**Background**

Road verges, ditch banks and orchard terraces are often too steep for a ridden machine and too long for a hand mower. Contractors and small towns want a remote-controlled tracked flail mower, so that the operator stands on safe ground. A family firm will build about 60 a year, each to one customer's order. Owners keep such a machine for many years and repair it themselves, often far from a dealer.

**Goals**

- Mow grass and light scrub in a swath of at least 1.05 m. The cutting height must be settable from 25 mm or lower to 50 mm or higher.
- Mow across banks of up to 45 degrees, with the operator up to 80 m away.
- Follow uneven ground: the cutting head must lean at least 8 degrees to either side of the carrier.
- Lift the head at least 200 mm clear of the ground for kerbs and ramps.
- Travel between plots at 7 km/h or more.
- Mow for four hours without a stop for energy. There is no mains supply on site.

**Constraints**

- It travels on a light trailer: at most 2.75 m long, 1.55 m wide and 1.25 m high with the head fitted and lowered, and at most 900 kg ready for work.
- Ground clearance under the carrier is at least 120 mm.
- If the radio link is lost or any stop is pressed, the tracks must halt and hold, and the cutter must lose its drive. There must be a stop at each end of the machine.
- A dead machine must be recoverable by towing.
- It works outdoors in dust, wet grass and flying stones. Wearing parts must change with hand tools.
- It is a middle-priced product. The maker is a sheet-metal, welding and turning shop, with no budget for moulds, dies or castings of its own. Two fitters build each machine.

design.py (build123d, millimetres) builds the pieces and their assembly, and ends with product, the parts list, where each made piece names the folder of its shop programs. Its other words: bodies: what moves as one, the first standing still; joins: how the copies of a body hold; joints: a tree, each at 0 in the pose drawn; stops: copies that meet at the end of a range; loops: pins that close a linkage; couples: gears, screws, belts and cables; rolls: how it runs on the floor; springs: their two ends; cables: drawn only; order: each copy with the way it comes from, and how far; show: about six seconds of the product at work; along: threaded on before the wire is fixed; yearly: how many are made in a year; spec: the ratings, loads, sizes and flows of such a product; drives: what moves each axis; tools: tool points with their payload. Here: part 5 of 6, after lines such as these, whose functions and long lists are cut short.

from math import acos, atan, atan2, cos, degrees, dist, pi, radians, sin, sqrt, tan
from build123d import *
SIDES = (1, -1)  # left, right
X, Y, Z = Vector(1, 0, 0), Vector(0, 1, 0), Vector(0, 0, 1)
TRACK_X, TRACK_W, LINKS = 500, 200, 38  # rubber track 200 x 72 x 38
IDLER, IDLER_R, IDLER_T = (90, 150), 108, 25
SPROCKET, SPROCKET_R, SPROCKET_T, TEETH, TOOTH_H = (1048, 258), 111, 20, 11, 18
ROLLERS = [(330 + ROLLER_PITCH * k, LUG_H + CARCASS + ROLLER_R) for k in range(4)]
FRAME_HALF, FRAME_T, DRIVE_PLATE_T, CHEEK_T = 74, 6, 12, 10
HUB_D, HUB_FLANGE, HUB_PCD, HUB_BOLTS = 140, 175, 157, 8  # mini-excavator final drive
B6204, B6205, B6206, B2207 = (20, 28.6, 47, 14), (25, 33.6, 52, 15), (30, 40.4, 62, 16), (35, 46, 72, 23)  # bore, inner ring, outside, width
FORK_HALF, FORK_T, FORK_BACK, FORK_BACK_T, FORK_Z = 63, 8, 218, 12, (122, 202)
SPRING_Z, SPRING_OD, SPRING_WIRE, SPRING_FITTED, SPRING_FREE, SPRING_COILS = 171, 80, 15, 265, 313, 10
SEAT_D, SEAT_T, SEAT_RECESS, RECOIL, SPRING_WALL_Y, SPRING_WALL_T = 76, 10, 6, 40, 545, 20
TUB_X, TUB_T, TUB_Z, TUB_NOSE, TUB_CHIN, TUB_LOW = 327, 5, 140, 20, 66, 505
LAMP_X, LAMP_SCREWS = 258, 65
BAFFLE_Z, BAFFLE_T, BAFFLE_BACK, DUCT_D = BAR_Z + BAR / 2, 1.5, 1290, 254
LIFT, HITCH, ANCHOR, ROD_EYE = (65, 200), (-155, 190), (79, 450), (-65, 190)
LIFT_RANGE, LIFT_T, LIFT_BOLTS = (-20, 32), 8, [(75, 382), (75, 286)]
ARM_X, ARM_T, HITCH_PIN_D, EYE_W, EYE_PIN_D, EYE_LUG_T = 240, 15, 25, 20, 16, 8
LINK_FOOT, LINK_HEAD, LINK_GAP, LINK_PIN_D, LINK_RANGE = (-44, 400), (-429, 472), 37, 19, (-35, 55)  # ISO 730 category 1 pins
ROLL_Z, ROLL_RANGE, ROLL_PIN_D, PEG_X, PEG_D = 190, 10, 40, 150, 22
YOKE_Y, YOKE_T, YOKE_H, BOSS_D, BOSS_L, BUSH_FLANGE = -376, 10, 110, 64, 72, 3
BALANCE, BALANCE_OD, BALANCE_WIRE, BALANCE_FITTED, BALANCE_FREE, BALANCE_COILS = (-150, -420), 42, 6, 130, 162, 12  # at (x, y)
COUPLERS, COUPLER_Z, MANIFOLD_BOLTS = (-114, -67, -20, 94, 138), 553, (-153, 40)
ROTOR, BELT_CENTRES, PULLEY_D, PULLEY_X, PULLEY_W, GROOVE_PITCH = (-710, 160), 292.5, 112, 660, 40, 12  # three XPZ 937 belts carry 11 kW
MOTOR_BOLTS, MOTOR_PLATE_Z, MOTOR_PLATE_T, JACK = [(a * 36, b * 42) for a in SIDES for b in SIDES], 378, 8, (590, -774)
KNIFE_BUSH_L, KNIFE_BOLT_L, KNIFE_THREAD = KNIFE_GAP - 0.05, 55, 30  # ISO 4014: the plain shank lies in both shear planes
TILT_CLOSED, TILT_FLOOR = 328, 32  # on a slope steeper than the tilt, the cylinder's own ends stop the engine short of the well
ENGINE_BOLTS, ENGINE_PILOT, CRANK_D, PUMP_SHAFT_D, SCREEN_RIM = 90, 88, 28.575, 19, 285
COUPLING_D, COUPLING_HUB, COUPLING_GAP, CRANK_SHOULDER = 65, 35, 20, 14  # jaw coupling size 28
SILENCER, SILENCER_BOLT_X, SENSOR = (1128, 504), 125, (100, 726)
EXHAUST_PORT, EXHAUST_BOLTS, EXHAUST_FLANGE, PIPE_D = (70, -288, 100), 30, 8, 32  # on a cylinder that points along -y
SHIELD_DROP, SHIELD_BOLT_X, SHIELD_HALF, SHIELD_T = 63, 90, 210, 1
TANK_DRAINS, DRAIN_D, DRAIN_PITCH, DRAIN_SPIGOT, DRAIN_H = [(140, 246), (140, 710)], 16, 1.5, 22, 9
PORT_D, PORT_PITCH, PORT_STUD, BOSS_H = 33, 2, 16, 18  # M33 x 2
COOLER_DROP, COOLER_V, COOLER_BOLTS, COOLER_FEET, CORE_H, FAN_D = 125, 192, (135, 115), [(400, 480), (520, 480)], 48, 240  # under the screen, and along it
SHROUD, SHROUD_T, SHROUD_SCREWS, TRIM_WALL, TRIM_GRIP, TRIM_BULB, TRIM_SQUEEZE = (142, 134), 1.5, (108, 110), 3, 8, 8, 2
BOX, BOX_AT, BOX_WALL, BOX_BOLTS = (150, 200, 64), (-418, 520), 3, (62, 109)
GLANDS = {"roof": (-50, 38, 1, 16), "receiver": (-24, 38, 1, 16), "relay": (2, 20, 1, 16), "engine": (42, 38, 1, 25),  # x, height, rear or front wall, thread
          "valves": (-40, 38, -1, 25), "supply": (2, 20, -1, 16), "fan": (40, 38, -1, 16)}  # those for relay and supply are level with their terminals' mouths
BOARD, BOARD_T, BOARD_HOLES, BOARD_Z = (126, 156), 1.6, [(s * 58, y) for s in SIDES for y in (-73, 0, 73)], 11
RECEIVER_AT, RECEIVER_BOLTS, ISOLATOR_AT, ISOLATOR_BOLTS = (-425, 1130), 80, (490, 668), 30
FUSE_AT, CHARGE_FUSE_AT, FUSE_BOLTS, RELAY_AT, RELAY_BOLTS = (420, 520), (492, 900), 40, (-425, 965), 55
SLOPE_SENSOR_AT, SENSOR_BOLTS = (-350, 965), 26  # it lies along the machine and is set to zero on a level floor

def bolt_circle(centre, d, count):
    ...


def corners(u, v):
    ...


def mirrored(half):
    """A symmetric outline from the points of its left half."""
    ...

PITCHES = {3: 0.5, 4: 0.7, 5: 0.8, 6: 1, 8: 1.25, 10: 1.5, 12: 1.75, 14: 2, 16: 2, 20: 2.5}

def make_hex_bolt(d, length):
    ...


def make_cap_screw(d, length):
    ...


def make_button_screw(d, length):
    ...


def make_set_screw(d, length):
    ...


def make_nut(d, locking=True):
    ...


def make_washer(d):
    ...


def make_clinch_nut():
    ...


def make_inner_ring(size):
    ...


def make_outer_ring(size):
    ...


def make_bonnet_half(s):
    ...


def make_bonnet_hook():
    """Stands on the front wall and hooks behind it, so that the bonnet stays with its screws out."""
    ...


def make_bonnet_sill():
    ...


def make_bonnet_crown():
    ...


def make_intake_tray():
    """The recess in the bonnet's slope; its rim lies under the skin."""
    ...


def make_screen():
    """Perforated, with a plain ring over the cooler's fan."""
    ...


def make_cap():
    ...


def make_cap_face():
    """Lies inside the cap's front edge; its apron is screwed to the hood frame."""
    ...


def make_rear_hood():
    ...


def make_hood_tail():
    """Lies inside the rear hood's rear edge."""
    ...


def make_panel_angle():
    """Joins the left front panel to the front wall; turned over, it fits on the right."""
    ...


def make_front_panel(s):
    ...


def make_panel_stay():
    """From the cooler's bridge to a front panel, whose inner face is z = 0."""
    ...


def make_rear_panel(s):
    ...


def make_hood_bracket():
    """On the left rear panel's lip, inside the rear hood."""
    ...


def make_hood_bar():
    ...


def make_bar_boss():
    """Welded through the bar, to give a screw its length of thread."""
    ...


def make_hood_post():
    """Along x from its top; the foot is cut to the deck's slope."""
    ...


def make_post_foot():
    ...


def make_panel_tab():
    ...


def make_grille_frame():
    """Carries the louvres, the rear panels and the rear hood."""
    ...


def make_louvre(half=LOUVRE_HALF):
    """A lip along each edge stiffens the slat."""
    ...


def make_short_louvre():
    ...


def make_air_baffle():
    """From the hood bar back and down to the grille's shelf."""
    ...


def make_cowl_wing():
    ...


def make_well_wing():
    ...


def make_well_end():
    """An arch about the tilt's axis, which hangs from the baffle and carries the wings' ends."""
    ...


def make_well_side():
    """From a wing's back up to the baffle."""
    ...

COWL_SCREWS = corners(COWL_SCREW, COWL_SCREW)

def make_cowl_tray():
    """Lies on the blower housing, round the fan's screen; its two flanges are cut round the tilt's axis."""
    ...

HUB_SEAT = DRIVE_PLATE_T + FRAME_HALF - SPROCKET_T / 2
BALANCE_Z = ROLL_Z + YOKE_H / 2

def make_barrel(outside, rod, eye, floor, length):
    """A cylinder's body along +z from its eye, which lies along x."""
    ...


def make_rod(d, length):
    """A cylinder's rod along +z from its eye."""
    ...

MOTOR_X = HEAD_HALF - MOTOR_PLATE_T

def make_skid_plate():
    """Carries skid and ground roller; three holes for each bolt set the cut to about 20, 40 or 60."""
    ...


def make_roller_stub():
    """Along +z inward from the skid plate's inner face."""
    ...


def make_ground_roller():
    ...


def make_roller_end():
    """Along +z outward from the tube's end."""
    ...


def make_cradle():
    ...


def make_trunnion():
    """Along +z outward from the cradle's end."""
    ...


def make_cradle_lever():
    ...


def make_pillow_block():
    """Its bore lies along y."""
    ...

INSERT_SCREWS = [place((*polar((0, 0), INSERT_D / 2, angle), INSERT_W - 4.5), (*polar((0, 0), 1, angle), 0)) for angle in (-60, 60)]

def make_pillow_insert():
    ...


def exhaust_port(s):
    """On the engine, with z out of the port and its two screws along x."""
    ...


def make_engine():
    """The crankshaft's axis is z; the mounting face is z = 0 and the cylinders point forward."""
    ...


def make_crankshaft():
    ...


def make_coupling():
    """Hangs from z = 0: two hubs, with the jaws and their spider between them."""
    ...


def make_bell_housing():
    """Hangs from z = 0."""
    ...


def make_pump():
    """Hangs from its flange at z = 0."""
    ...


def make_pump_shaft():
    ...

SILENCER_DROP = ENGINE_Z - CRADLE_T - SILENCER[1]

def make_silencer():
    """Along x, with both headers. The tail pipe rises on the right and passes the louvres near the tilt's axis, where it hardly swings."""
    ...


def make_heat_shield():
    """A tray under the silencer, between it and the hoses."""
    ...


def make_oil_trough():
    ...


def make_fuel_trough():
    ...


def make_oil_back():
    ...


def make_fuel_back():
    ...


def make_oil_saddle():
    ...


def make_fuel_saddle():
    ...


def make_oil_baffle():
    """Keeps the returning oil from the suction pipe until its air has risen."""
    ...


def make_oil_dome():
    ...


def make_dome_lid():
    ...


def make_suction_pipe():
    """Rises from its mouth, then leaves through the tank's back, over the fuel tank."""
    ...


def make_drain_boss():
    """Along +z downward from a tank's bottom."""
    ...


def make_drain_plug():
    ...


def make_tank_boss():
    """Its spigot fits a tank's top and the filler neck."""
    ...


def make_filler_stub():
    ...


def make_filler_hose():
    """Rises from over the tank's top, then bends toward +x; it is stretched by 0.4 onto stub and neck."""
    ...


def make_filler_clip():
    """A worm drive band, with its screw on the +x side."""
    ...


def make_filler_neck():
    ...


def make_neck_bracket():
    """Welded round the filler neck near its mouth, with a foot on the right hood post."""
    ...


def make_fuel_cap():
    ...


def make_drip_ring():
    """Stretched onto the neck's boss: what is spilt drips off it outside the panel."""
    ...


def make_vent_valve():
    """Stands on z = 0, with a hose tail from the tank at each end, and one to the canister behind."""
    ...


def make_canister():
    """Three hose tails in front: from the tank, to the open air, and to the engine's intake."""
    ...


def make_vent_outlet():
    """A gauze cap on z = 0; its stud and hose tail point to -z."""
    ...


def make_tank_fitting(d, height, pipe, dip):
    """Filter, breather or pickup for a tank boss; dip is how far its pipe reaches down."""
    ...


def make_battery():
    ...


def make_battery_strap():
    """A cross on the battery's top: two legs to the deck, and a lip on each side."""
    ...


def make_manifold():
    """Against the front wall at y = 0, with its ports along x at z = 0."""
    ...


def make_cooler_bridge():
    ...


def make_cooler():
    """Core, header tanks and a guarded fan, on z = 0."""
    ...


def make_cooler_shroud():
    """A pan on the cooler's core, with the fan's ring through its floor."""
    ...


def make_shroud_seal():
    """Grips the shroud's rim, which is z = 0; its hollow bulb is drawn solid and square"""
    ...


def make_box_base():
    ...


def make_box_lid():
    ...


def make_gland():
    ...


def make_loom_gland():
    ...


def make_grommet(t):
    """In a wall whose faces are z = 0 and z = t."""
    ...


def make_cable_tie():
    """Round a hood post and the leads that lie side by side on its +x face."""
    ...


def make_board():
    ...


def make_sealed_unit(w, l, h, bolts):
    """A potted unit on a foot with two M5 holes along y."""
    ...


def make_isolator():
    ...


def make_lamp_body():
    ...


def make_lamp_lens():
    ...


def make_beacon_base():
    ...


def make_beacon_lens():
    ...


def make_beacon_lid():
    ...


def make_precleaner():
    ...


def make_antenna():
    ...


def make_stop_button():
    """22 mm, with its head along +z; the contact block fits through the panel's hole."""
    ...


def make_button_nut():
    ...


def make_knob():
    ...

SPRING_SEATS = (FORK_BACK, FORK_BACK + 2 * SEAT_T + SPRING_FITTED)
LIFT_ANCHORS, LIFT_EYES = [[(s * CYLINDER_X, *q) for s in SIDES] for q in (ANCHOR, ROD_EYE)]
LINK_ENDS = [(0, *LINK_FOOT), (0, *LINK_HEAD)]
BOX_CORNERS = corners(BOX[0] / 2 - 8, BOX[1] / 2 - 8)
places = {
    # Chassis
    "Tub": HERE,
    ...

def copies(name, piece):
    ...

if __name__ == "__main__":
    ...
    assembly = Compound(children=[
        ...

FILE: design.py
        *copies("Skid plate", make_skid_plate()),  # Skid plate
        *copies("Skid bolt", make_hex_bolt(12, 30)),  # Skid bolt
        *copies("Skid nut", make_nut(12)),  # Skid nut
        *copies("Roller stub", make_roller_stub()),  # Roller stub
        *copies("Ground roller", make_ground_roller()),  # Ground roller
        *copies("Roller end", make_roller_end()),  # Roller end
        *copies("Roller bearing inner", make_inner_ring(B6205)),  # Roller bearing inner
        *copies("Roller bearing outer", make_outer_ring(B6205)),  # Roller bearing outer
        *copies("Cradle", make_cradle()),  # Cradle
        *copies("Trunnion", make_trunnion()),  # Trunnion
        *copies("Cradle lever", make_cradle_lever()),  # Cradle lever
        *copies("Pillow block", make_pillow_block()),  # Pillow block
        *copies("Pillow insert", make_pillow_insert()),  # Pillow insert
        *copies("Insert screw", make_set_screw(6, 6)),  # Insert screw
        *copies("Pillow bolt", make_hex_bolt(12, 90)),  # Pillow bolt
        *copies("Pillow washer", make_washer(12)),  # Pillow washer
        *copies("Pillow nut", make_nut(12)),  # Pillow nut
        *copies("Engine", make_engine()),  # Engine
        *copies("Crankshaft", make_crankshaft()),  # Crankshaft
        *copies("Engine bolt", make_hex_bolt(10, 25)),  # Engine bolt
        *copies("Coupling", make_coupling()),  # Coupling
        *copies("Coupling screw", make_set_screw(8, 16)),  # Coupling screw
        *copies("Bell housing", make_bell_housing()),  # Bell housing
        *copies("Bell screw", make_cap_screw(6, 20)),  # Bell screw
        *copies("Pump", make_pump()),  # Pump
        *copies("Pump shaft", make_pump_shaft()),  # Pump shaft
        *copies("Pump screw", make_cap_screw(10, 30)),  # Pump screw
        *copies("Silencer", make_silencer()),  # Silencer
        *copies("Silencer bolt", make_hex_bolt(8, 20)),  # Silencer bolt
        *copies("Exhaust screw", make_cap_screw(8, 20)),  # Exhaust screw
        *copies("Heat shield", make_heat_shield()),  # Heat shield
        *copies("Shield bolt", make_hex_bolt(6, 10)),  # Shield bolt
        *copies("Inclinometer", make_sealed_unit(36, 36, 22, SENSOR_BOLTS)),  # Inclinometer
        *copies("Sensor screw", make_cap_screw(5, 10)),  # Sensor screw
        *copies("Tilt barrel", make_barrel(40, 20, EYE_PIN_D, TILT_FLOOR, 285)),  # Tilt barrel
        *copies("Tilt rod", make_rod(20, TILT_CLOSED - TILT_FLOOR)),  # Tilt rod
        *copies("Oil trough", make_oil_trough()),  # Oil trough
        *copies("Oil saddle", make_oil_saddle()),  # Oil saddle
        *copies("Oil back", make_oil_back()),  # Oil back
        *copies("Oil baffle", make_oil_baffle()),  # Oil baffle
        *copies("Oil dome", make_oil_dome()),  # Oil dome
        *copies("Dome lid", make_dome_lid()),  # Dome lid
        *copies("Fuel trough", make_fuel_trough()),  # Fuel trough
        *copies("Fuel saddle", make_fuel_saddle()),  # Fuel saddle
        *copies("Fuel back", make_fuel_back()),  # Fuel back
        *copies("Tank boss", make_tank_boss()),  # Tank boss
        *copies("Drain boss", make_drain_boss()),  # Drain boss
        *copies("Drain plug", make_drain_plug()),  # Drain plug
        *copies("Tank bolt", make_hex_bolt(8, 20)),  # Tank bolt
        *copies("Tank nut", make_nut(8)),  # Tank nut
        *copies("Filler stub", make_filler_stub()),  # Filler stub
        *copies("Filler hose", make_filler_hose()),  # Filler hose
        *copies("Filler clip", make_filler_clip()),  # Filler clip
        *copies("Filler neck", make_filler_neck()),  # Filler neck
        *copies("Neck bracket", make_neck_bracket()),  # Neck bracket
        *copies("Neck bolt", make_hex_bolt(6, 45)),  # Neck bolt
        *copies("Neck nut", make_nut(6)),  # Neck nut
        *copies("Fuel cap", make_fuel_cap()),  # Fuel cap
        *copies("Drip ring", make_drip_ring()),  # Drip ring
        *copies("Return filter", make_tank_fitting(76, 110, 22, 190)),  # Return filter
        *copies("Oil breather", make_tank_fitting(48, 60, 20, PORT_STUD + 2)),  # Oil breather
        *copies("Oil filler plug", make_tank_fitting(44, 34, 8, 90)),  # Oil filler plug
        *copies("Suction pipe", make_suction_pipe()),  # Suction pipe
        *copies("Drain pipe", make_tank_fitting(30, 40, 14, 190)),  # Drain pipe
        *copies("Fuel pickup", make_tank_fitting(26, 34, 10, 162)),  # Fuel pickup
        *copies("Vent pipe", make_tank_fitting(20, 30, 20, PORT_STUD + 2)),  # Vent pipe
        *copies("Vent valve", make_vent_valve()),  # Vent valve
        *copies("Canister", make_canister()),  # Canister
        *copies("Canister screw", make_cap_screw(5, 16)),  # Canister screw
        *copies("Canister nut", make_nut(5)),  # Canister nut
        *copies("Vent outlet", make_vent_outlet()),  # Vent outlet
        *copies("Vent nut", make_nut(12)),  # Vent nut
        *copies("Battery", make_battery()),  # Battery
        *copies("Battery strap", make_battery_strap()),  # Battery strap
        *copies("Strap bolt", make_hex_bolt(8, 20)),  # Strap bolt
        *copies("Strap nut", make_nut(8)),  # Strap nut
        *copies("Manifold", make_manifold()),  # Manifold
        *copies("Manifold bolt", make_hex_bolt(8, 25)),  # Manifold bolt
        *copies("Cooler bridge", make_cooler_bridge()),  # Cooler bridge
        *copies("Cooler bridge bolt", make_hex_bolt(8, 20)),  # Cooler bridge bolt
        *copies("Cooler bridge nut", make_nut(8)),  # Cooler bridge nut
        *copies("Oil cooler", make_cooler()),  # Oil cooler
        *copies("Cooler screw", make_cap_screw(6, 12)),  # Cooler screw
        *copies("Cooler shroud", make_cooler_shroud()),  # Cooler shroud
        *copies("Shroud screw", make_cap_screw(5, 10)),  # Shroud screw
        *copies("Shroud seal", make_shroud_seal()),  # Shroud seal
        *copies("Control box", make_box_base()),  # Control box
        *copies("Control box lid", make_box_lid()),  # Control box lid
        *copies("Lid screw", make_cap_screw(4, 12)),  # Lid screw
        *copies("Gland", make_gland()),  # Gland
        *copies("Loom gland", make_loom_gland()),  # Loom gland
        *copies("Grommet", make_grommet(TUB_T)),  # Grommet
        *copies("Cable tie", make_cable_tie()),  # Cable tie
        *copies("Controller board", make_board()),  # Controller board
        *copies("Board screw", make_cap_screw(3, 8)),  # Board screw
        *copies("Receiver", make_sealed_unit(110, 140, 48, RECEIVER_BOLTS)),  # Receiver
        *copies("Safety relay", make_sealed_unit(70, 90, 56, RELAY_BOLTS)),  # Safety relay
        *copies("Isolator", make_isolator()),  # Isolator
        *copies("Main fuse", make_sealed_unit(44, 60, 30, FUSE_BOLTS)),  # Main fuse
        *copies("Charge fuse", make_sealed_unit(44, 60, 30, FUSE_BOLTS)),  # Charge fuse
        *copies("Unit screw", make_cap_screw(5, 16)),  # Unit screw
        *copies("Unit nut", make_nut(5)),  # Unit nut
        *copies("Lamp", make_lamp_body()),  # Lamp
        *copies("Lamp lens", make_lamp_lens()),  # Lamp lens
        *copies("Lamp screw", make_cap_screw(5, 10)),  # Lamp screw
        *copies("Beacon", make_beacon_base()),  # Beacon
        *copies("Beacon lens", make_beacon_lens()),  # Beacon lens
        *copies("Beacon lid", make_beacon_lid()),  # Beacon lid
        *copies("Antenna", make_antenna()),  # Antenna
        *copies("Roof nut", make_nut(12)),  # Roof nut
        *copies("Precleaner", make_precleaner()),  # Precleaner
        *copies("Precleaner screw", make_cap_screw(5, 12)),  # Precleaner screw
        *copies("Stop button", make_stop_button()),  # Stop button
        *copies("Button nut", make_button_nut()),  # Button nut
        *copies("Hood bar", make_hood_bar()),  # Hood bar
        *copies("Bar boss", make_bar_boss()),  # Bar boss
        *copies("Hood post", make_hood_post()),  # Hood post
        *copies("Post foot", make_post_foot()),  # Post foot
        *copies("Foot bolt", make_hex_bolt(8, 20)),  # Foot bolt
        *copies("Foot nut", make_nut(8)),  # Foot nut
        *copies("Panel tab", make_panel_tab()),  # Panel tab
        *copies("Grille frame", make_grille_frame()),  # Grille frame
        *copies("Louvre", make_louvre()),  # Louvre
        *copies("Short louvre", make_short_louvre()),  # Short louvre
        *copies("Grille bolt", make_hex_bolt(8, 20)),  # Grille bolt
        *copies("Grille nut", make_nut(8)),  # Grille nut
        *copies("Air baffle", make_air_baffle()),  # Air baffle
        *copies("Well end", make_well_end()),  # Well end
        *copies("Well side", make_well_side()),  # Well side
        *copies("Well wing", make_well_wing()),  # Well wing
        *copies("Cowl tray", make_cowl_tray()),  # Cowl tray
        *copies("Cowl wing", make_cowl_wing()),  # Cowl wing
        *copies("Cowl screw", make_cap_screw(6, 12)),  # Cowl screw
        *copies("Baffle grommet", make_grommet(BAFFLE_T)),  # Baffle grommet
        *copies("Baffle bolt", make_cap_screw(5, 45)),  # Baffle bolt
        *copies("Baffle nut", make_nut(5)),  # Baffle nut
        *copies("Baffle screw", make_button_screw(6, 10)),  # Baffle screw
        *copies("Left front panel", make_front_panel(1)),  # Left front panel
        *copies("Right front panel", make_front_panel(-1)),  # Right front panel
        *copies("Left rear panel", make_rear_panel(1)),  # Left rear panel
        *copies("Right rear panel", make_rear_panel(-1)),  # Right rear panel
        *copies("Panel angle", make_panel_angle()),  # Panel angle
        *copies("Clinch nut", make_clinch_nut()),  # Clinch nut
        *copies("Panel nose screw", make_button_screw(6, 16)),  # Panel nose screw
        *copies("Panel edge screw", make_button_screw(6, 10)),  # Panel edge screw
        *copies("Panel tail screw", make_button_screw(6, 12)),  # Panel tail screw
        *copies("Panel top screw", make_button_screw(6, 10)),  # Panel top screw
        *copies("Panel sill screw", make_button_screw(6, 10)),  # Panel sill screw
        *copies("Panel stay", make_panel_stay()),  # Panel stay
        *copies("Panel stay screw", make_button_screw(6, 12)),  # Panel stay screw
        *copies("Hood bracket", make_hood_bracket()),  # Hood bracket
        *copies("Cap", make_cap()),  # Cap
        *copies("Cap face", make_cap_face()),  # Cap face
        *copies("Apron screw", make_cap_screw(6, 10)),  # Apron screw
        *copies("Rear hood", make_rear_hood()),  # Rear hood
        *copies("Hood tail", make_hood_tail()),  # Hood tail
        *copies("Tail screw", make_button_screw(6, 10)),  # Tail screw
        *copies("Flank screw", make_button_screw(6, 10)),  # Flank screw
        *copies("Left bonnet half", make_bonnet_half(1)),  # Left bonnet half
        *copies("Right bonnet half", make_bonnet_half(-1)),  # Right bonnet half
        *copies("Bonnet hook", make_bonnet_hook()),  # Bonnet hook
        *copies("Bonnet sill", make_bonnet_sill()),  # Bonnet sill
        *copies("Bonnet crown", make_bonnet_crown()),  # Bonnet crown
        *copies("Intake tray", make_intake_tray()),  # Intake tray
        *copies("Screen", make_screen()),  # Screen
        *copies("Screen screw", make_button_screw(6, 10)),  # Screen screw
        *copies("Screen knob", make_knob()),  # Screen knob
        *copies("Nose screw", make_button_screw(6, 10)),  # Nose screw
    ])


# The product

S355, S235, DC01, C45, ALLOY, WEAR, BRONZE = "structural steel S355", "mild steel S235", "steel DC01", "steel C45", "alloy steel 42CrMo4", "wear steel 450 HB", "phosphor bronze"
ORANGE, BLACK, GREEN, PALE, ZINC = "#e8481f paint", "#1b1c1f paint", "#456b58 paint", "#dfe3e4 paint", "zinc steel"
FINAL_DRIVE = "hydraulic travel motor 12/6 cm3 with planetary gearbox 25:1 and spring-applied brake"
ENGINE = "V-twin petrol engine 810 cm3, 20.8 kW at 3600 rpm, vertical shaft, with starter motor, alternator, electronic governor, automatic choke and oil pressure switch"
PUMP = "tandem variable piston pump 2 x 10 cm3 with charge pump, towing bypass valves, double gear pump 12 + 3 cm3, port block and swivelling suction elbow"
MANIFOLD = "valve manifold, ten solenoids 12 V 14 W, with relief valves, load checks, three flow regulators, lift float valve, brake valve with hand pump, and a leak oil gallery of its own"
GEAR_MOTOR = "hydraulic gear motor 14 cm3, 180 bar, with outrigger bearing and anti-cavitation valve"
LIFT_CYLINDER, TILT_CYLINDER = "hydraulic cylinder 32/16 x 105", "hydraulic cylinder 32/20 x 170"
TOP_LINK = "hydraulic top link cylinder 40/25 x 90 with ball eyes and load-holding valve"


def made(folder, material, finish, **more):
    return {"folder": folder, "material": material, "finish": finish, **more}


def bought(name, finish=None, material=None, grams=None, threads=None):
    return {k: v for k, v in {"bought": name, "finish": finish, "material": material, "grams": grams, "threads": threads}.items() if v}


def tapped(d, origin, way, depth, *points, pitch=None):
    """Threaded holes along way, at points across it: (x, y) for holes along z, (x, z) for holes along y."""
    starts = [Vector(origin) + X * u + (Y if way.Z else Z) * v for u, v in points]
    return [{"male": False, "d": d, "pitch": pitch or PITCHES[d], "from": list(q), "to": list(q + way * depth)} for q in starts]


def tapped_at(d, depth, spots):
    """Threaded holes along the -z of these places."""
    return [{"male": False, "d": d, "pitch": PITCHES[d], "from": list(at.position), "to": list((at * Pos(0, 0, -depth)).position)} for at in spots]


def stud(d, length, pitch=None):
    return [{"male": True, "d": d, "pitch": pitch or PITCHES[d], "from": [0, 0, 0], "to": [0, 0, -length]}]


pieces = {
    "Tub": made("tub", S355, BLACK),
    "Front wall": made("front_wall", S355, BLACK),
    "Rear wall": made("rear_wall", S355, BLACK),
    "Tow eye": made("tow_eye", S355, BLACK),
    "Left deck": made("left_deck", S235, BLACK),
    "Right deck": made("right_deck", S235, BLACK),
    "Cross tube": made("cross_tube", S355, BLACK),
    "Bumper": made("bumper", S235, BLACK),
    "Bumper end": made("bumper_end", S235, BLACK),
    "Bridge": made("bridge", S355, BLACK),
    "Bridge sleeve": made("bridge_sleeve", S235, BLACK),
    "Bridge foot": made("bridge_foot", S355, BLACK),
    "Bridge bolt": bought("ISO4017 M10x25"),
    "Bridge nut": bought("ISO7040 M10"),
    "Tilt anchor": made("tilt_anchor", S355, BLACK),
    "Top link lug": made("top_link_lug", S355, BLACK),
    "Drive plate": made("drive_plate", S355, BLACK),
    "Frame plate": made("frame_plate", S355, BLACK),
    "Frame top": made("frame_top", S355, BLACK),
    "Frame doubler": made("frame_doubler", S355, BLACK),
    "Frame strip": made("frame_strip", S355, BLACK),
    "Idler cheek": made("idler_cheek", S355, BLACK),
    "Guide rail": made("guide_rail", S355, BLACK),
    "Cheek tie": made("cheek_tie", S355, BLACK),
    "Spring wall": made("spring_wall", S355, BLACK, threads=tapped(20, (0, 0, SPRING_Z), Y, SPRING_WALL_T, (0, 0))),
    "Frame hatch": made("frame_hatch", S235, BLACK),
    "Hatch bolt": bought("ISO4017 M6x10"),
    "Track": bought("rubber track 200 x 72 x 38 with steel cords and links", "#2b2b2d rubber", "rubber", 30000),
    "Track motor": bought(FINAL_DRIVE, BLACK, "cast iron", 10000, tapped(10, (0, 0, DRIVE_PLATE_T), Z, 18, *bolt_circle((0, 0), HUB_PCD, HUB_BOLTS))),
    "Track hub": bought(FINAL_DRIVE, BLACK, "cast iron", 11000, tapped(10, (0, 0, HUB_SEAT), -Z, 16, *bolt_circle((0, 0), HUB_PCD, HUB_BOLTS))),
    "Track motor screw": bought("ISO4762 M10x25"),
    "Sprocket": made("sprocket", WEAR, BLACK),
    "Sprocket screw": bought("ISO4762 M10x35"),
    "Track roller": made("track_roller", S355, BLACK),
    "Roller axle": made("roller_axle", C45, ZINC),
    "Wheel bearing inner": bought("ball bearing 6204-2RS C3", "steel", "steel", 33),
    "Wheel bearing outer": bought("ball bearing 6204-2RS C3", "steel", "steel", 74),
    "Roller seal": bought("shaft seal with dust lip 28 x 47 x 7", "black rubber", "rubber NBR", 12),
    "Axle collar": made("axle_collar", C45, ZINC),
    "Axle washer": bought("ISO7089 M12"),
    "Axle bolt": bought("ISO4017 M12x30"),
    "Idler disc": made("idler_disc", S355, BLACK),
    "Idler hub": made("idler_hub", S355, BLACK),
    "Idler circlip": {**bought("circlip DIN 472 62 x 2", "blackened steel", "spring steel", 11), "flexible": True},
    "Idler axle": made("idler_axle", C45, "blackened steel"),
    "Idler spacer": made("idler_spacer", S355, ZINC),
    "Idler bearing inner": bought("ball bearing 6206-2RS C3", "steel", "steel", 66),
    "Idler bearing outer": bought("ball bearing 6206-2RS C3", "steel", "steel", 134),
    "Idler seal": bought("shaft seal with dust lip 38 x 62 x 7", "black rubber", "rubber NBR", 21),
    "Idler collar": made("idler_collar", C45, ZINC),
    "Fork arm": made("fork_arm", S355, BLACK),
    "Fork back": made("fork_back", S355, BLACK),
    "Spring guide": made("spring_guide", S355, BLACK),
    "Spring seat": made("spring_seat", S355, BLACK),
    "Track spring": made("track_spring", "spring steel", BLACK),
    "Tie bolt": bought("ISO4017 M16x130"),
    "Tension screw": bought("ISO4017 M20x110"),
    "Tension nut": bought("ISO4032 M20"),
    "Lift side": made("lift_side", S355, BLACK),
    "Lift cover": made("lift_cover", S235, BLACK),
    "Lift washer": bought("ISO7089 M14"),
    "Lift bolt": bought("ISO4017 M14x35"),
    "Lift nut": bought("ISO7040 M14"),
    "Lift tube": made("lift_tube", S355, BLACK),
    "Lift bush": made("lift_bush", BRONZE, "bronze"),
    "Lift arm": made("lift_arm", S355, BLACK),
    "Lift lever": made("lift_lever", S355, BLACK),
    "Hitch bush": made("hitch_bush", BRONZE, "bronze"),
    "Cross shaft": made("cross_shaft", C45, ZINC),
    "Anchor pin": made("anchor_pin", ALLOY, ZINC),
    "Anchor spacer": made("anchor_spacer", S235, BLACK),
    "Anchor collar": made("anchor_collar", S235, BLACK),
    "End washer": made("end_washer", S235, ZINC),
    "End bolt": bought("ISO4017 M12x30"),
    "Lift barrel": bought(LIFT_CYLINDER, BLACK, "steel", 1100),
    "Lift rod": bought(LIFT_CYLINDER, "blackened steel", "steel", 430),
    "Cylinder pin": made("cylinder_pin", ALLOY, ZINC),
    "Hitch pin": made("hitch_pin", ALLOY, ZINC),
    "Top link pin": made("top_link_pin", ALLOY, ZINC),
    "Pin washer": made("pin_washer", S235, ZINC),
    "Pin bolt": bought("ISO4017 M8x20"),
    "Pin ring": bought("split ring 32", ZINC, "spring steel"),
    "Yoke": made("yoke", S355, BLACK),
    "Yoke rib": made("yoke_rib", S355, BLACK),
    "Yoke boss": made("yoke_boss", S355, BLACK),
    "Grease nipple": bought("grease nipple DIN 71412 A M6", ZINC, "steel", 3, stud(6, 5.5)),
    "Roll bush": made("roll_bush", BRONZE, "bronze"),
    "Roll pin": made("roll_pin", S355, ORANGE),
    "Roll peg": made("roll_peg", S355, ORANGE),
    "Thrust pad": made("thrust_pad", "acetal (POM)", "black plastic"),
    "Peg washer": made("peg_washer", S355, ZINC),
    "Peg bolt": bought("ISO4017 M12x25"),
    "Roll washer": made("roll_washer", S235, ZINC),
    "Balance arm": made("balance_arm", S235, BLACK),
    "Balance seat": made("balance_seat", S355, BLACK),
    "Balance spring": made("balance_spring", "spring steel", BLACK),
    "Balance bolt": bought("ISO4017 M10x35"),
    "Balance nut": bought("ISO7040 M10"),
    "Top link barrel": bought(TOP_LINK, BLACK, "steel", 2300),
    "Top link valve": bought(TOP_LINK, ZINC, "steel", 700),
    "Top link rod": bought(TOP_LINK, "chrome", "steel", 1200),
    "Top link ball": bought(TOP_LINK, ZINC, "steel", 170),
    "Coupler": bought("quick coupler ISO 7241-A 12.5 with adaptor and hose tail", ZINC, "steel", 620, stud(22, 16, 1.5)),
    "Link coupler": bought("quick coupler ISO 7241-A 6.3 with adaptor and hose tail", ZINC, "steel", 240, stud(22, 16, 1.5)),
    "Coupler seal": bought("bonded sealing washer M22, steel with NBR lip", ZINC, "steel", 4),
    "Shell": made("shell", S355, GREEN),
    "Left end plate": made("left_end_plate", S355, ORANGE),
    "Right end plate": made("right_end_plate", S355, ORANGE),
    "Slot cover": made("slot_cover", S355, ORANGE),
    "Slot strap": made("slot_strap", S355, ORANGE),
    "Left tower side": made("left_tower_side", S355, ORANGE),
    "Right tower side": made("right_tower_side", S355, ORANGE),
    "Tower front": made("tower_front", S355, ORANGE),
    "Tower back": made("tower_back", S355, ORANGE),
    "Tower shelf": made("tower_shelf", S355, ORANGE),
    "Flap": made("flap", S235, ORANGE),
    "Knuckle": made("knuckle", S235, ORANGE),
    "Flap lug": made("flap_lug", S355, ORANGE),
    "Flap rod": made("flap_rod", C45, ZINC),
    "Flap washer": bought("large washer DIN 9021 M6", ZINC, "steel", 3),
    "Flap screw": bought("ISO7380 M6x12"),
    "Rotor tube": made("rotor_tube", S355, BLACK),
    "Drive stub": made("drive_stub", S355, BLACK),
    "Plain stub": made("plain_stub", S355, BLACK),
    "Balance weight": made("balance_weight", S355, BLACK),
    "Knife lug": made("knife_lug", S355, BLACK),
    "Knife blade": made("knife_blade", ALLOY, "blackened steel"),
    "Knife bush": made("knife_bush", C45, "blackened steel"),
    "Knife bolt": bought("hex bolt with plain shank ISO 4014 M12 x 55, class 10.9", ZINC, "steel", 65, [{**stud(12, KNIFE_BOLT_L)[0], "from": [0, 0, KNIFE_THREAD - KNIFE_BOLT_L]}]),
    "Knife nut": bought("ISO7040 M12"),
    "Bearing housing": made("bearing_housing", S355, ZINC),
    "Floating housing": made("floating_housing", S355, ZINC),
    "Rotor bearing inner": bought("self-aligning ball bearing 2207-2RS C3", "steel", "steel", 135),
    "Rotor bearing outer": bought("self-aligning ball bearing 2207-2RS C3", "steel", "steel", 275),
    "Bore circlip": {**bought("circlip DIN 472 72 x 2.5", "blackened steel", "spring steel", 18), "flexible": True},
    "Shaft circlip": {**bought("circlip DIN 471 35 x 1.5", "blackened steel", "spring steel", 4), "flexible": True},
    "Bearing sleeve": made("bearing_sleeve", C45, "blackened steel"),
    "Shaft seal": bought("shaft seal 42 x 62 x 7", "black rubber", "rubber NBR", 20),
    "Bearing cap": bought("end cap seal 62 x 7", "black rubber", "rubber NBR", 22),
    "Housing bolt": bought("ISO4017 M10x35"),
    "Housing nut": bought("ISO7040 M10"),
    "Pulley": made("pulley", C45, "blackened steel"),
    "Key": bought("parallel key DIN 6885 A 8 x 7 x 28", "steel", "steel", 11),
    "Belt": bought("V-belt XPZ 937", "black rubber", "rubber CR", 70),
    "Motor plate": made("motor_plate", S355, ORANGE, threads=tapped(8, (0, 0, MOTOR_PLATE_Z), Z, MOTOR_PLATE_T, JACK)),
    "Rotor motor": bought(GEAR_MOTOR, "aluminium", "aluminium", 4600, tapped(8, (0, 0, 0), -Z, 14, *MOTOR_BOLTS)),

    "Motor shaft": bought(GEAR_MOTOR, "steel", "steel", 850, tapped(12, (0, 0, PULLEY_X - MOTOR_X + PULLEY_W - 1), -Z, 30, (0, 0))),
    "Motor washer": bought("ISO7089 M8"),
    "Motor bolt": bought("ISO4017 M8x25"),
    "Jack screw": bought("ISO4017 M8x50"),
    "Jack nut": bought("ISO4032 M8"),
    "Belt guard": made("belt_guard", DC01, ORANGE),
    "Guard bolt": bought("ISO4017 M6x10"),
    "Skid": made("skid", S355, PALE),
    "Skid plate": made("skid_plate", S355, PALE),
    "Skid bolt": bought("ISO4017 M12x30"),
    "Skid nut": bought("ISO7040 M12"),
    "Roller stub": made("roller_stub", S355, PALE),
    "Ground roller": made("ground_roller", S355, BLACK),
    "Roller end": made("roller_end", S355, BLACK),
    "Roller bearing inner": bought("ball bearing 6205-2RS", "steel", "steel", 42),
    "Roller bearing outer": bought("ball bearing 6205-2RS", "steel", "steel", 87),
    "Cradle": made("cradle", S355, BLACK),
    "Trunnion": made("trunnion", S355, BLACK),
    "Cradle lever": made("cradle_lever", S355, BLACK),
    "Pillow block": bought("pillow block bearing UCP206", "#33508a paint", "cast iron", 1000),
    "Pillow insert": bought("pillow block bearing UCP206", "steel", "steel", 250, tapped_at(6, 6, INSERT_SCREWS)),
    "Insert screw": bought("ISO4026 M6x6"),
    "Pillow bolt": bought("ISO4017 M12x90"),
    "Pillow washer": bought("ISO7089 M12"),
    "Pillow nut": bought("ISO7040 M12"),
    "Engine": bought(ENGINE, "dark grey paint", "aluminium", 38200, tapped(10, (0, 0, 0), Z, 25, *corners(ENGINE_BOLTS, ENGINE_BOLTS))
                     + tapped_at(8, 16, [exhaust_port(s) * Pos(u * EXHAUST_BOLTS, 0, 0) for s in SIDES for u in SIDES]) + tapped(6, (0, 0, SCREEN_RIM), -Z, 12, *COWL_SCREWS)),
    "Crankshaft": bought(ENGINE, "steel", "steel", 1800),
    "Engine bolt": bought("ISO4017 M10x25"),
    "Coupling": bought("jaw coupling size 28, 65 x 90, with keyways", "steel", "steel", 1700, tapped(8, (0, COUPLING_D / 2, -15), -Y, (COUPLING_D - CRANK_D) / 2, (0, 0))),
    "Coupling screw": bought("ISO4026 M8x16"),
    "Bell housing": made("bell_housing", "aluminium 6061-T6", "aluminium"),
    "Bell screw": bought("ISO4762 M6x20"),
    "Pump": bought(PUMP, "dark grey paint", "cast iron", 17000),
    "Pump shaft": bought(PUMP, "steel", "steel", 400),
    "Pump screw": bought("ISO4762 M10x30"),
    "Silencer": bought("silencer with lagged headers, gaskets, spark arrester and tail pipe", "stainless steel", "stainless steel", 5400,
                       tapped(8, (0, 0, SILENCER_DROP), -Z, 16, *mirrored([(SILENCER_BOLT_X, 0)])) + tapped(6, (0, 0, -SHIELD_DROP), Z, 12, *mirrored([(SHIELD_BOLT_X, 0)]))),
    "Silencer bolt": bought("ISO4017 M8x20"),
    "Exhaust screw": bought("ISO4762 M8x20"),
    "Heat shield": made("heat_shield", "stainless steel 304", "stainless steel"),
    "Shield bolt": bought("ISO4017 M6x10"),
    "Inclinometer": bought("inclinometer 12 V, 0.5 to 4.5 V", "black plastic", "PA6", 70),
    "Sensor screw": bought("ISO4762 M5x10"),
    "Tilt barrel": bought(TILT_CYLINDER, BLACK, "steel", 1600),
    "Tilt rod": bought(TILT_CYLINDER, "chrome", "steel", 780),
    "Oil trough": made("oil_trough", S235, BLACK),
    "Oil saddle": made("oil_saddle", S235, BLACK),
    "Oil back": made("oil_back", S235, BLACK),
    "Oil baffle": made("oil_baffle", S235, "steel"),
    "Oil dome": made("oil_dome", S235, BLACK),
    "Dome lid": made("dome_lid", S235, BLACK),
    "Fuel trough": made("fuel_trough", S235, BLACK),
    "Fuel saddle": made("fuel_saddle", S235, BLACK),
    "Fuel back": made("fuel_back", S235, BLACK),
    "Tank boss": made("tank_boss", S235, BLACK),
    "Drain boss": made("drain_boss", S235, BLACK),
    "Drain plug": bought("drain plug DIN 908 M16 x 1.5 with seal", ZINC, "steel", 22, stud(DRAIN_D, 12, DRAIN_PITCH)),
    "Tank bolt": bought("ISO4017 M8x20"),
    "Tank nut": bought("ISO7040 M8"),
    "Filler stub": made("filler_stub", S235, BLACK),
    "Filler hose": bought("fuel filler hose elbow, 50 bore, 50 degrees", "black rubber", "rubber NBR", 330),
    "Filler clip": {**bought("worm drive hose clip DIN 3017 50-70", "stainless steel", "stainless steel", 28), "flexible": True},
    "Filler neck": made("filler_neck", S235, BLACK),
    "Neck bracket": made("neck_bracket", S235, BLACK),
    "Neck bolt": bought("ISO4017 M6x45"),
    "Neck nut": bought("ISO7040 M6"),
    "Fuel cap": bought("unvented fuel cap M33 x 2 with FKM seal", "black plastic", "acetal (POM)", 95, stud(PORT_D, PORT_STUD, PORT_PITCH)),
    "Drip ring": bought("rubber ring 54 x 70 x 4", "black rubber", "rubber NBR", 7),
    "Return filter": bought("spin-on return filter 10 um, 80 l/min, with bypass", "white paint", "steel", 900, stud(PORT_D, PORT_STUD, PORT_PITCH)),
    "Oil breather": bought("breather filter with splash guard", "#b3201c plastic", "PA6", 80, stud(PORT_D, PORT_STUD, PORT_PITCH)),
    "Oil filler plug": bought("sealed filler plug with dipstick", "#b3201c plastic", "PA6", 60, stud(PORT_D, PORT_STUD, PORT_PITCH)),
    "Suction pipe": made("suction_pipe", S235, BLACK),
    "Drain pipe": bought("dip pipe fitting", ZINC, "steel", 260, stud(PORT_D, PORT_STUD, PORT_PITCH)),
    "Fuel pickup": bought("fuel pickup with a weighted strainer on a limp hose, which follows the fuel on a slope", "brass", "brass", 260, stud(PORT_D, PORT_STUD, PORT_PITCH)),
    "Vent pipe": bought("tank vent fitting with float shut-off and hose tail", "brass", "brass", 190, stud(PORT_D, PORT_STUD, PORT_PITCH)),
    "Vent valve": bought("fuel tank vent valve with two inlets and an outlet, 50 mbar out and 5 mbar in, with roll-over shut-off", "black plastic", "acetal (POM)", 70),
    "Canister": bought("carbon canister 0.6 l for petrol vapour, with purge check valve", "black plastic", "PA6", 480),
    "Canister screw": bought("ISO4762 M5x16"),
    "Canister nut": bought("ISO7040 M5"),
    "Vent outlet": bought("bulkhead fuel vent M12 with flame arrester gauze and hose tail", "brass", "brass", 45, stud(12, 22)),
    "Vent nut": bought("ISO7040 M12"),
    "Battery": bought("starter battery 12 V 44 Ah", "black plastic", "PP", 11500),
    "Battery strap": made("battery_strap", S235, BLACK),
    "Strap bolt": bought("ISO4017 M8x20"),
    "Strap nut": bought("ISO7040 M8"),
    "Manifold": bought(MANIFOLD, "aluminium", "aluminium", 7500, tapped(22, (0, 0, 0), Y, 17, *[(x, 0) for x in COUPLERS], pitch=1.5) + tapped(8, (0, 0, 0), Y, 20, *[(x, 0) for x in MANIFOLD_BOLTS])),
    "Manifold bolt": bought("ISO4017 M8x25"),
    "Cooler bridge": made("cooler_bridge", S235, BLACK),
    "Cooler bridge bolt": bought("ISO4017 M8x20"),
    "Cooler bridge nut": bought("ISO7040 M8"),
    "Oil cooler": bought("oil cooler with cold bypass, thermostat and fan 12 V 60 W", "dark grey paint", "aluminium", 5200, tapped(5, (0, 0, CORE_H), -Z, 12, *corners(*SHROUD_SCREWS))),
    "Cooler screw": bought("ISO4762 M6x12"),
    "Cooler shroud": made("cooler_shroud", DC01, BLACK),
    "Shroud screw": bought("ISO4762 M5x10"),
    "Shroud seal": bought("clip-on edge seal with a sponge bulb, 1.1 m", "black rubber", "foam", 110),
    "Control box": bought("flanged enclosure IP66 200 x 150 x 68", "light grey plastic", "PC", 330, tapped(4, (0, 0, BOX[2]), -Z, 12, *BOX_CORNERS) + tapped(3, (0, 0, BOARD_Z), -Z, 8, *BOARD_HOLES)
                              + [t for x, z, e, d in GLANDS.values() for t in tapped(d, (0, e * BOX[1] / 2, z), -Y * e, BOX_WALL, (x, 0), pitch=1.5)]),
    "Control box lid": bought("lid for enclosure IP66 200 x 150", "light grey plastic", "PC", 140),
    "Lid screw": bought("ISO4762 M4x12"),
    "Gland": bought("GLAND M16"),
    "Loom gland": bought("cable gland M25 x 1.5, IP68, for 11 to 17", "light grey plastic", "PA6", 17, stud(25, 8, 1.5)),
    "Grommet": bought("grommet 60 x 5", "black rubber", "rubber EPDM", 9),
    "Cable tie": bought("cable tie 4.8 x 200", "black plastic", "PA6", 1),
    "Controller board": made("controller_board", "FR4", "green"),
    "Board screw": bought("ISO4762 M3x8"),
    "Receiver": bought("radio receiver 12 V, 100 m, with serial output, an analogue sensor input and two monitored stop contacts", "yellow plastic", "PA6", 600),
    "Safety relay": bought("sealed two-channel safety relay 12 V, two force-guided 20 A contacts in series, with an enable input", "yellow plastic", "PA6", 380),
    "Isolator": bought("battery isolator switch 12 V 250 A", "#b3201c plastic", "PA6", 160),
    "Main fuse": bought("sealed fuse holder with 30 A fuse and minus stud", "black plastic", "PA6", 70),
    "Charge fuse": bought("sealed fuse holder with 30 A fuse", "black plastic", "PA6", 65),
    "Unit screw": bought("ISO4762 M5x16"),
    "Unit nut": bought("ISO7040 M5"),
    "Lamp": bought("LED light bar 12 V 18 W", "black plastic", "aluminium", 260, tapped(5, (0, 0, 0), Z, 12, *mirrored([(LAMP_SCREWS, 0)]))),
    "Lamp lens": bought("LED light bar 12 V 18 W", "#f2dede plastic", "PC", 25),
    "Lamp screw": bought("ISO4762 M5x10"),
    "Beacon": bought("LED beacon 12 V 10 W", "black plastic", "PC", 120, stud(12, 20)),
    "Beacon lens": bought("LED beacon 12 V 10 W", "#f08a12 plastic", "PC", 90),
    "Beacon lid": bought("LED beacon 12 V 10 W", "black plastic", "PC", 40),
    "Antenna": bought("whip antenna with M12 stud", "black plastic", "PA6", 45, stud(12, 20)),
    "Roof nut": bought("ISO7040 M12"),
    "Precleaner": bought("engine air precleaner 40", "black plastic", "PP", 320, tapped(5, (0, 0, 0), Z, 12, *bolt_circle((0, 0), 84, 3))),
    "Precleaner screw": bought("ISO4762 M5x12"),
    "Stop button": bought("emergency stop button 22 mm, two opening contacts", "#b3201c plastic", "PA6", 45, stud(22, 16, 1)),
    "Button nut": bought("panel nut M22 x 1", "black plastic", "PA6", 4, tapped(22, (0, 0, 0), Z, 8, (0, 0), pitch=1)),
    "Hood bar": made("hood_bar", S235, BLACK),
    "Bar boss": made("bar_boss", S235, BLACK),
    "Hood post": made("hood_post", S235, BLACK),
    "Post foot": made("post_foot", S355, BLACK),
    "Foot bolt": bought("ISO4017 M8x20"),
    "Foot nut": bought("ISO7040 M8"),
    "Panel tab": made("panel_tab", S355, BLACK),
    "Grille frame": made("grille_frame", S235, BLACK),
    "Louvre": made("louvre", DC01, BLACK),
    "Short louvre": made("short_louvre", DC01, BLACK),
    "Grille bolt": bought("ISO4017 M8x20"),
    "Grille nut": bought("ISO7040 M8"),
    "Air baffle": made("air_baffle", DC01, BLACK),
    "Well end": made("well_end", DC01, BLACK),
    "Well side": made("well_side", DC01, BLACK),
    "Well wing": made("well_wing", DC01, BLACK),
    "Cowl tray": made("cowl_tray", DC01, BLACK),
    "Cowl wing": made("cowl_wing", DC01, BLACK),
    "Cowl screw": bought("ISO4762 M6x12"),
    "Baffle grommet": bought("grommet 60 x 1.5", "black rubber", "rubber EPDM", 7),
    "Baffle bolt": bought("ISO4762 M5x45"),
    "Baffle nut": bought("ISO7040 M5"),
    "Baffle screw": bought("ISO7380 M6x10"),
    "Left front panel": made("left_front_panel", DC01, GREEN),
    "Right front panel": made("right_front_panel", DC01, GREEN),
    "Left rear panel": made("left_rear_panel", DC01, GREEN),
    "Right rear panel": made("right_rear_panel", DC01, GREEN),
    "Panel angle": made("panel_angle", DC01, BLACK),
    "Clinch nut": bought("CLINCH M6"),
    "Panel nose screw": bought("ISO7380 M6x16"),
    "Panel edge screw": bought("ISO7380 M6x10"),
    "Panel tail screw": bought("ISO7380 M6x12"),
    "Panel top screw": bought("ISO7380 M6x10"),
    "Panel sill screw": bought("ISO7380 M6x10"),
    "Panel stay": made("panel_stay", S235, BLACK),
    "Panel stay screw": bought("ISO7380 M6x12"),
    "Hood bracket": made("hood_bracket", S235, GREEN),
    "Cap": made("cap", DC01, ORANGE),
    "Cap face": made("cap_face", DC01, ORANGE),
    "Apron screw": bought("ISO4762 M6x10"),
    "Rear hood": made("rear_hood", DC01, ORANGE),
    "Hood tail": made("hood_tail", DC01, ORANGE),
    "Tail screw": bought("ISO7380 M6x10"),
    "Flank screw": bought("ISO7380 M6x10"),
    "Left bonnet half": made("left_bonnet_half", DC01, ORANGE),
    "Right bonnet half": made("right_bonnet_half", DC01, ORANGE),
    "Bonnet hook": made("bonnet_hook", S235, ORANGE),
    "Bonnet sill": made("bonnet_sill", DC01, ORANGE),
    "Bonnet crown": made("bonnet_crown", DC01, ORANGE),
    "Intake tray": made("intake_tray", DC01, ORANGE),
    "Screen": made("screen", DC01, BLACK),
    "Screen screw": bought("ISO7380 M6x10"),
    "Screen knob": bought("star knob M6 x 12", "black plastic", "PA6", 35, stud(6, 12)),
    "Nose screw": bought("ISO7380 M6x10", "blackened steel"),
}


def every(*names):
    return [f"{name}-{k + 1}" for name in names for k in range(len(places[name]))]


def some(name, *numbers):
    return [f"{name}-{k}" for k in numbers]


def of_side(i, *names):
    """The copies on the left (i = 0) or on the right (i = 1)."""
    return [copy for name in names for copy in every(name)[i * len(places[name]) // 2:(i + 1) * len(places[name]) // 2]]


def joined(how, first, *others):
    return [[first, other, how] for other in others]


def put(names, way, travel):
    return {"put": [names] if isinstance(names, str) else list(names), "from": list(way), "travel": travel}


def lead(names, *moves):
    """A step with several straight moves, from its place outward."""
    return {"put": [names] if isinstance(names, str) else list(names), "path": [list(move) for move in moves]}


def group(name, first, *steps):
    return {"group": name, "steps": [{"put": [first] if isinstance(first, str) else first}, *steps]}


def fit(*names, travel=45, way=1):
    """Steps that bring all copies of these pieces along their own axes; a name may also be one copy."""
    steps = []
    for name in names:
        ways = {}
        for copy in every(name) if name in places else [name]:
            piece, _, number = copy.rpartition("-")
            axis = Plane(places[piece][int(number) - 1]).z_dir * way
            ways.setdefault(tuple(round(v, 5) + 0 for v in axis), []).append(copy)
        steps += [put(together, axis, travel) for axis, together in ways.items()]
    return steps


def bearing(name, k, way):
    return put([f"{name} inner-{k}", f"{name} outer-{k}"], way, 90)


def hinge(name, on, at, axis, **more):
    return {"name": name, "type": "hinge", "on": on, "moves": name, "at": list(at), "axis": list(axis), **more}


def slide(name, on, a, b, **more):
    return {"name": name, "type": "slide", "on": on, "moves": name, "at": list(a), "axis": list((Vector(b) - Vector(a)).normalized()), **more}


bodies, joins, joints, loops, couples, stops, springs, drives = {"chassis": ["Tub-1"]}, [], [], [], [], [], [], []

# Screws in tapped metal get medium threadlocker, and through bolts a locknut; the knife bolts are tightened to 110 N m

# Chassis: MAG welded in a jig
joins += joined("weld", "Tub-1", *every("Front wall", "Rear wall", "Cross tube", "Tilt anchor", "Left deck", "Right deck"), "Bridge-2")
joins += joined("weld", "Front wall-1", *every("Top link lug")) + joined("weld", "Rear wall-1", "Bumper-1", *every("Tow eye")) + joined("weld", "Bumper-1", *every("Bumper end"))
joins += joined("weld", "Bridge-1", *every("Bridge foot"), *some("Bridge sleeve", 1, 2)) + joined("weld", "Bridge-2", *some("Bridge sleeve", 3, 4))
frame_order = [{"put": ["Tub-1"]}, put(every("Cross tube"), X, 800), put("Front wall-1", Z, 450), put(every("Tilt anchor"), Z, 250), put("Bridge-2", Z, 60), put(some("Bridge sleeve", 3, 4), Z, 60), put("Rear wall-1", Y, 60), put(every("Tow eye"), Y, 30),
               put(every("Top link lug"), -Y, 150),
               *[step for n, s, side in ((12, 1, "Left"), (13, -1, "Right")) for step in (group(f"{side} deck", f"{side} deck-1", *fit(f"Clinch nut-{n}", travel=10)), put(f"@{side} deck", X * s, 220))],
               put("Bumper-1", Y, 60), put("Bumper end-1", X, 40), put("Bumper end-2", -X, 40)]
gear_order = []

# Track units
for i, (side, s) in enumerate(zip(("left", "right"), SIDES)):
    n, x, out = i + 1, s * TRACK_X, X * s
    inner, outer = f"Drive plate-{n}", f"Frame plate-{n}"
    cheeks, rails = of_side(i, "Idler cheek")[::s], of_side(i, "Guide rail")
    rails = [rails[:2], rails[2:]][::s]  # like the cheeks: outer, inner
    joins += joined("weld", inner, *every("Cross tube"), f"Frame top-{n}", f"Spring wall-{n}", cheeks[1]) + joined("weld", outer, f"Frame top-{n}", f"Spring wall-{n}", f"Frame doubler-{n}", f"Frame strip-{n}", cheeks[0])
    joins += joined("weld", cheeks[0], *rails[0], *of_side(i, "Cheek tie")) + joined("weld", cheeks[1], *rails[1], *of_side(i, "Cheek tie"))
    frame_order += [group(f"{side} outer plate", outer, put([f"Frame doubler-{n}", f"Frame strip-{n}"], out, 30), put(cheeks[0], -out, 30), put(rails[0], -out, 30)),
                    group(f"{side} frame", inner, put(cheeks[1], out, 30), put(rails[1], out, 30), put(of_side(i, "Cheek tie"), out, 160), put(f"Spring wall-{n}", out, 160), put(f"Frame top-{n}", out, 160), put(f"@{side} outer plate", out, 60)),
                    put(f"@{side} frame", out, 220)]

    ends, arms = (2 * n - 1, 2 * n), of_side(i, "Fork arm")
    bodies[f"{side} recoil"] = [f"Fork back-{n}", *arms, f"Idler axle-{n}", f"Idler spacer-{n}", f"Spring guide-{n}", *of_side(i, "Idler bearing inner", "Idler collar")]
    bodies[f"{side} idler"] = [f"Idler disc-{n}", f"Idler hub-{n}", *of_side(i, "Idler circlip", "Idler bearing outer", "Idler seal")]
    bodies[f"{side} sprocket"] = [f"Track hub-{n}", f"Sprocket-{n}", *of_side(i, "Sprocket screw")]
    joins += joined("weld", f"Idler hub-{n}", f"Idler disc-{n}") + joined("press", f"Idler hub-{n}", *of_side(i, "Idler bearing outer", "Idler seal"))
    joins += joined("press", f"Idler axle-{n}", *of_side(i, "Idler bearing inner")) + joined("weld", f"Fork back-{n}", *arms, f"Spring guide-{n}")
    joints += [hinge(f"{side} sprocket", "chassis", (x, *SPROCKET), X), slide(f"{side} recoil", "chassis", (x, *IDLER), (x, FORK_BACK, IDLER[1]), range=[0, RECOIL]),
               hinge(f"{side} idler", f"{side} recoil", (x, *IDLER), X)]
    stops += [{"joint": f"{side} recoil", "at": 0, "between": [f"Spring guide-{n}", f"Tie bolt-{n}"]}, {"joint": f"{side} recoil", "at": RECOIL, "between": [f"Spring guide-{n}", f"Spring seat-{n}"]}]
    springs += [{"copy": f"Track spring-{n}", "from": [f"{side} recoil", [x, SPRING_SEATS[0] + SEAT_T, SPRING_Z]], "to": ["chassis", [x, SPRING_SEATS[1] - SEAT_T, SPRING_Z]]}]
    couples += [{"follows": f"{side} idler", "drive": f"{side} sprocket", "between": [f"Idler disc-{n}", f"Sprocket-{n}"], "belt": f"Track-{n}"}]
    drives += [{"joint": f"{side} sprocket", "by": [f"Track motor-{n}", f"Track hub-{n}"], "rated": 500, "peak": 850, "speed": 1010, "brake": True}]  # 8 km/h in high gear; the torques are those of low gear, at 120 and 200 bar
    gear_order += [group(f"{side} idler wheel", f"Idler hub-{n}", put(f"Idler disc-{n}", X, 70), *fit(*of_side(i, "Idler circlip")), bearing("Idler bearing", ends[0], X), put(f"Idler spacer-{n}", -X, 90), bearing("Idler bearing", ends[1], -X),
                         *fit(*of_side(i, "Idler seal", "Idler collar"))),
                   group(f"{side} idler unit", f"Fork back-{n}", put(arms[0], X, 20), put(arms[1], -X, 20), put(f"Spring guide-{n}", Y, 30),
                         put(f"Track spring-{n}", Y, 130), put(f"Spring seat-{n}", Y, 130), *fit(f"Tie bolt-{n}", travel=300), put(f"@{side} idler wheel", -Y, 170), put(f"Idler axle-{n}", X, 140)),
                   group(f"{side} tensioner", f"Tension screw-{n}", put(f"Tension nut-{n}", -Y, 100)), lead(f"@{side} tensioner", Y * 70, Z * -200), put(f"@{side} idler unit", -Y, 450)]
    for j, centre in enumerate(ROLLERS):
        k, name = 4 * i + j + 1, f"{side} roller {j + 1}"
        seals = some("Roller seal", 2 * k - 1, 2 * k)
        bodies[name] = [f"Track roller-{k}", *some("Wheel bearing outer", 2 * k - 1, 2 * k), *seals]
        joins += joined("press", *bodies[name]) + joined("press", f"Roller axle-{k}", *some("Wheel bearing inner", 2 * k - 1, 2 * k))
        joints += [hinge(name, "chassis", (x, *centre), X)]
        couples += [{"follows": name, "drive": f"{side} sprocket", "between": [f"Track roller-{k}", f"Sprocket-{n}"], "belt": f"Track-{n}"}]
        gear_order += [group(name, f"Track roller-{k}", put(f"Roller axle-{k}", X, 140), bearing("Wheel bearing", 2 * k - 1, X), bearing("Wheel bearing", 2 * k, -X), *fit(*seals, *some("Axle collar", 2 * k - 1, 2 * k))), put(f"@{name}", -Z, 110)]
    gear_order += [put([f"Track motor-{n}", f"Track hub-{n}"], out, 250), lead(of_side(i, "Track motor screw"), out * -135, Z * 700), put(f"Sprocket-{n}", out, 110), put(f"Frame hatch-{n}", out, 20)]
gear_order += [*fit("Axle washer", "Axle bolt", "Sprocket screw", "Hatch bolt"), {"put": every("Track"), "in_place": "wound"}]

# Lift, top link and float
bodies["lift"] = [*every("Lift tube", "Lift bush", "Lift arm", "Lift lever", "Hitch bush"), "Grease nipple-1", *some("Cylinder pin", 1, 2), *some("Pin washer", 1, 2), *some("Pin bolt", 1, 2)]
bodies["pitch"] = [*every("Yoke", "Yoke rib", "Yoke boss", "Roll bush", "Hitch pin", "Balance arm", "Balance bolt", "Balance nut"), "Balance seat-2", "Grease nipple-2", *some("Pin washer", 5, 6), *some("Pin bolt", 5, 6)]
bodies["top link foot"], bodies["top link"] = every("Top link barrel", "Top link valve"), ["Top link rod-1"]
joins += joined("weld", "Lift tube-1", *every("Lift arm", "Lift lever")) + joined("press", "Lift tube-1", *every("Lift bush")) + joined("weld", "Yoke-1", *every("Yoke boss", "Yoke rib")) + joined("press", "Yoke boss-1", *every("Roll bush"))
joints += [hinge("lift", "chassis", (0, *LIFT), -X, range=list(LIFT_RANGE)), hinge("pitch", "lift", (0, *HITCH), X),
           hinge("float", "pitch", (0, YOKE_Y, ROLL_Z), Y, range=[-ROLL_RANGE, ROLL_RANGE], after={"lift": LIFT_RANGE[1]}, holds_by="load"),  # free at any height; the ground sets it, and a level floor leaves it room only when lifted
           {**hinge("top link foot", "chassis", LINK_ENDS[0], Vector(LINK_ENDS[1]) - Vector(LINK_ENDS[0])), "type": "ball"},
           slide("top link", "top link foot", *LINK_ENDS, range=list(LINK_RANGE))]
loops += [{"between": ["top link", "float"], "type": "ball", "at": list(LINK_ENDS[1]), "axis": list(X)}]
stops += [{"joint": "float", "at": e * ROLL_RANGE, "between": ["Roll peg-1", "Yoke-1"]} for e in SIDES]
joins += joined("weld", "Tower shelf-1", "Balance seat-1") + joined("weld", "Balance arm-1", "Balance seat-2")
springs += [{"copy": "Balance spring-1", "from": ["float", [*BALANCE, BALANCE_Z]], "to": ["pitch", [*BALANCE, BALANCE_Z + BALANCE_FITTED]]}]
# A cylinder has no brake: a load check holds it
# For mowing, the float valve opens both ends of the lift cylinders to the tank, and the head rides on its roller over the whole of the lift's range
drives += [{"joint": "lift", "by": ["Lift barrel-1", "Lift rod-1"], "rated": 1500, "peak": 1800, "speed": 12, "brake": True},
           {"joint": "top link", "by": ["Top link barrel-1", "Top link rod-1"], "rated": 10000, "peak": 12000, "speed": 30, "brake": True}]
lift_order = [group("lift arms", "Lift tube-1", *[put(copy, X * s, 190) for i, s in enumerate(SIDES) for copy in (*some("Lift lever", i + 1, i + 3), f"Lift arm-{i + 1}")], *fit("Lift bush", "Hitch bush", "Grease nipple-1")),
              lead("@lift arms", Y * -50, Z * -120)]
for i, (side, s) in enumerate(zip(("left", "right"), SIDES)):
    n = i + 1
    bodies[f"{side} lift barrel"], bodies[f"{side} lift rod"] = [f"Lift barrel-{n}"], [f"Lift rod-{n}"]
    joins += joined("press", f"Lift arm-{n}", f"Hitch bush-{n}") + joined("weld", f"Lift side-{n}", f"Lift cover-{n}")
    joints += [hinge(f"{side} lift barrel", "chassis", LIFT_ANCHORS[i], X), slide(f"{side} lift rod", f"{side} lift barrel", LIFT_ANCHORS[i], LIFT_EYES[i])]
    loops += [{"between": [f"{side} lift rod", "lift"], "at": list(LIFT_EYES[i]), "axis": list(X)}]
    lift_order += [put([f"Lift barrel-{n}", f"Lift rod-{n}"], Z - Y, 250), put([f"Anchor spacer-{n}", f"Anchor collar-{n}"], Z, 100), *fit(f"Anchor pin-{n}", travel=320),
                   lead(f"End washer-{n + 6}", X * -5 * s, Z * 120), lead(f"End bolt-{n + 6}", X * -32 * s, Z * 120),
                   group(f"{side} lift cover", f"Lift side-{n}", put(f"Lift cover-{n}", -X * s, 30)), lead(f"@{side} lift cover", X * 12 * s, (Z - Y) * 150)]
lift_order += [*fit("Cross shaft", travel=700), *fit("Lift washer", "Lift bolt", *some("End washer", 1, 2, 3, 4), *some("End bolt", 1, 2, 3, 4)),
               *[step for i, s in enumerate(SIDES) for step in (lead(of_side(i, "Lift nut"), X * -22 * s, Y * -250), lead(f"Cylinder pin-{i + 1}", X * -42 * s, Y * -200),
                                                                lead(f"Pin washer-{i + 1}", X * 5 * s, Y * -200), lead(f"Pin bolt-{i + 1}", X * 22 * s, Y * -200))]]
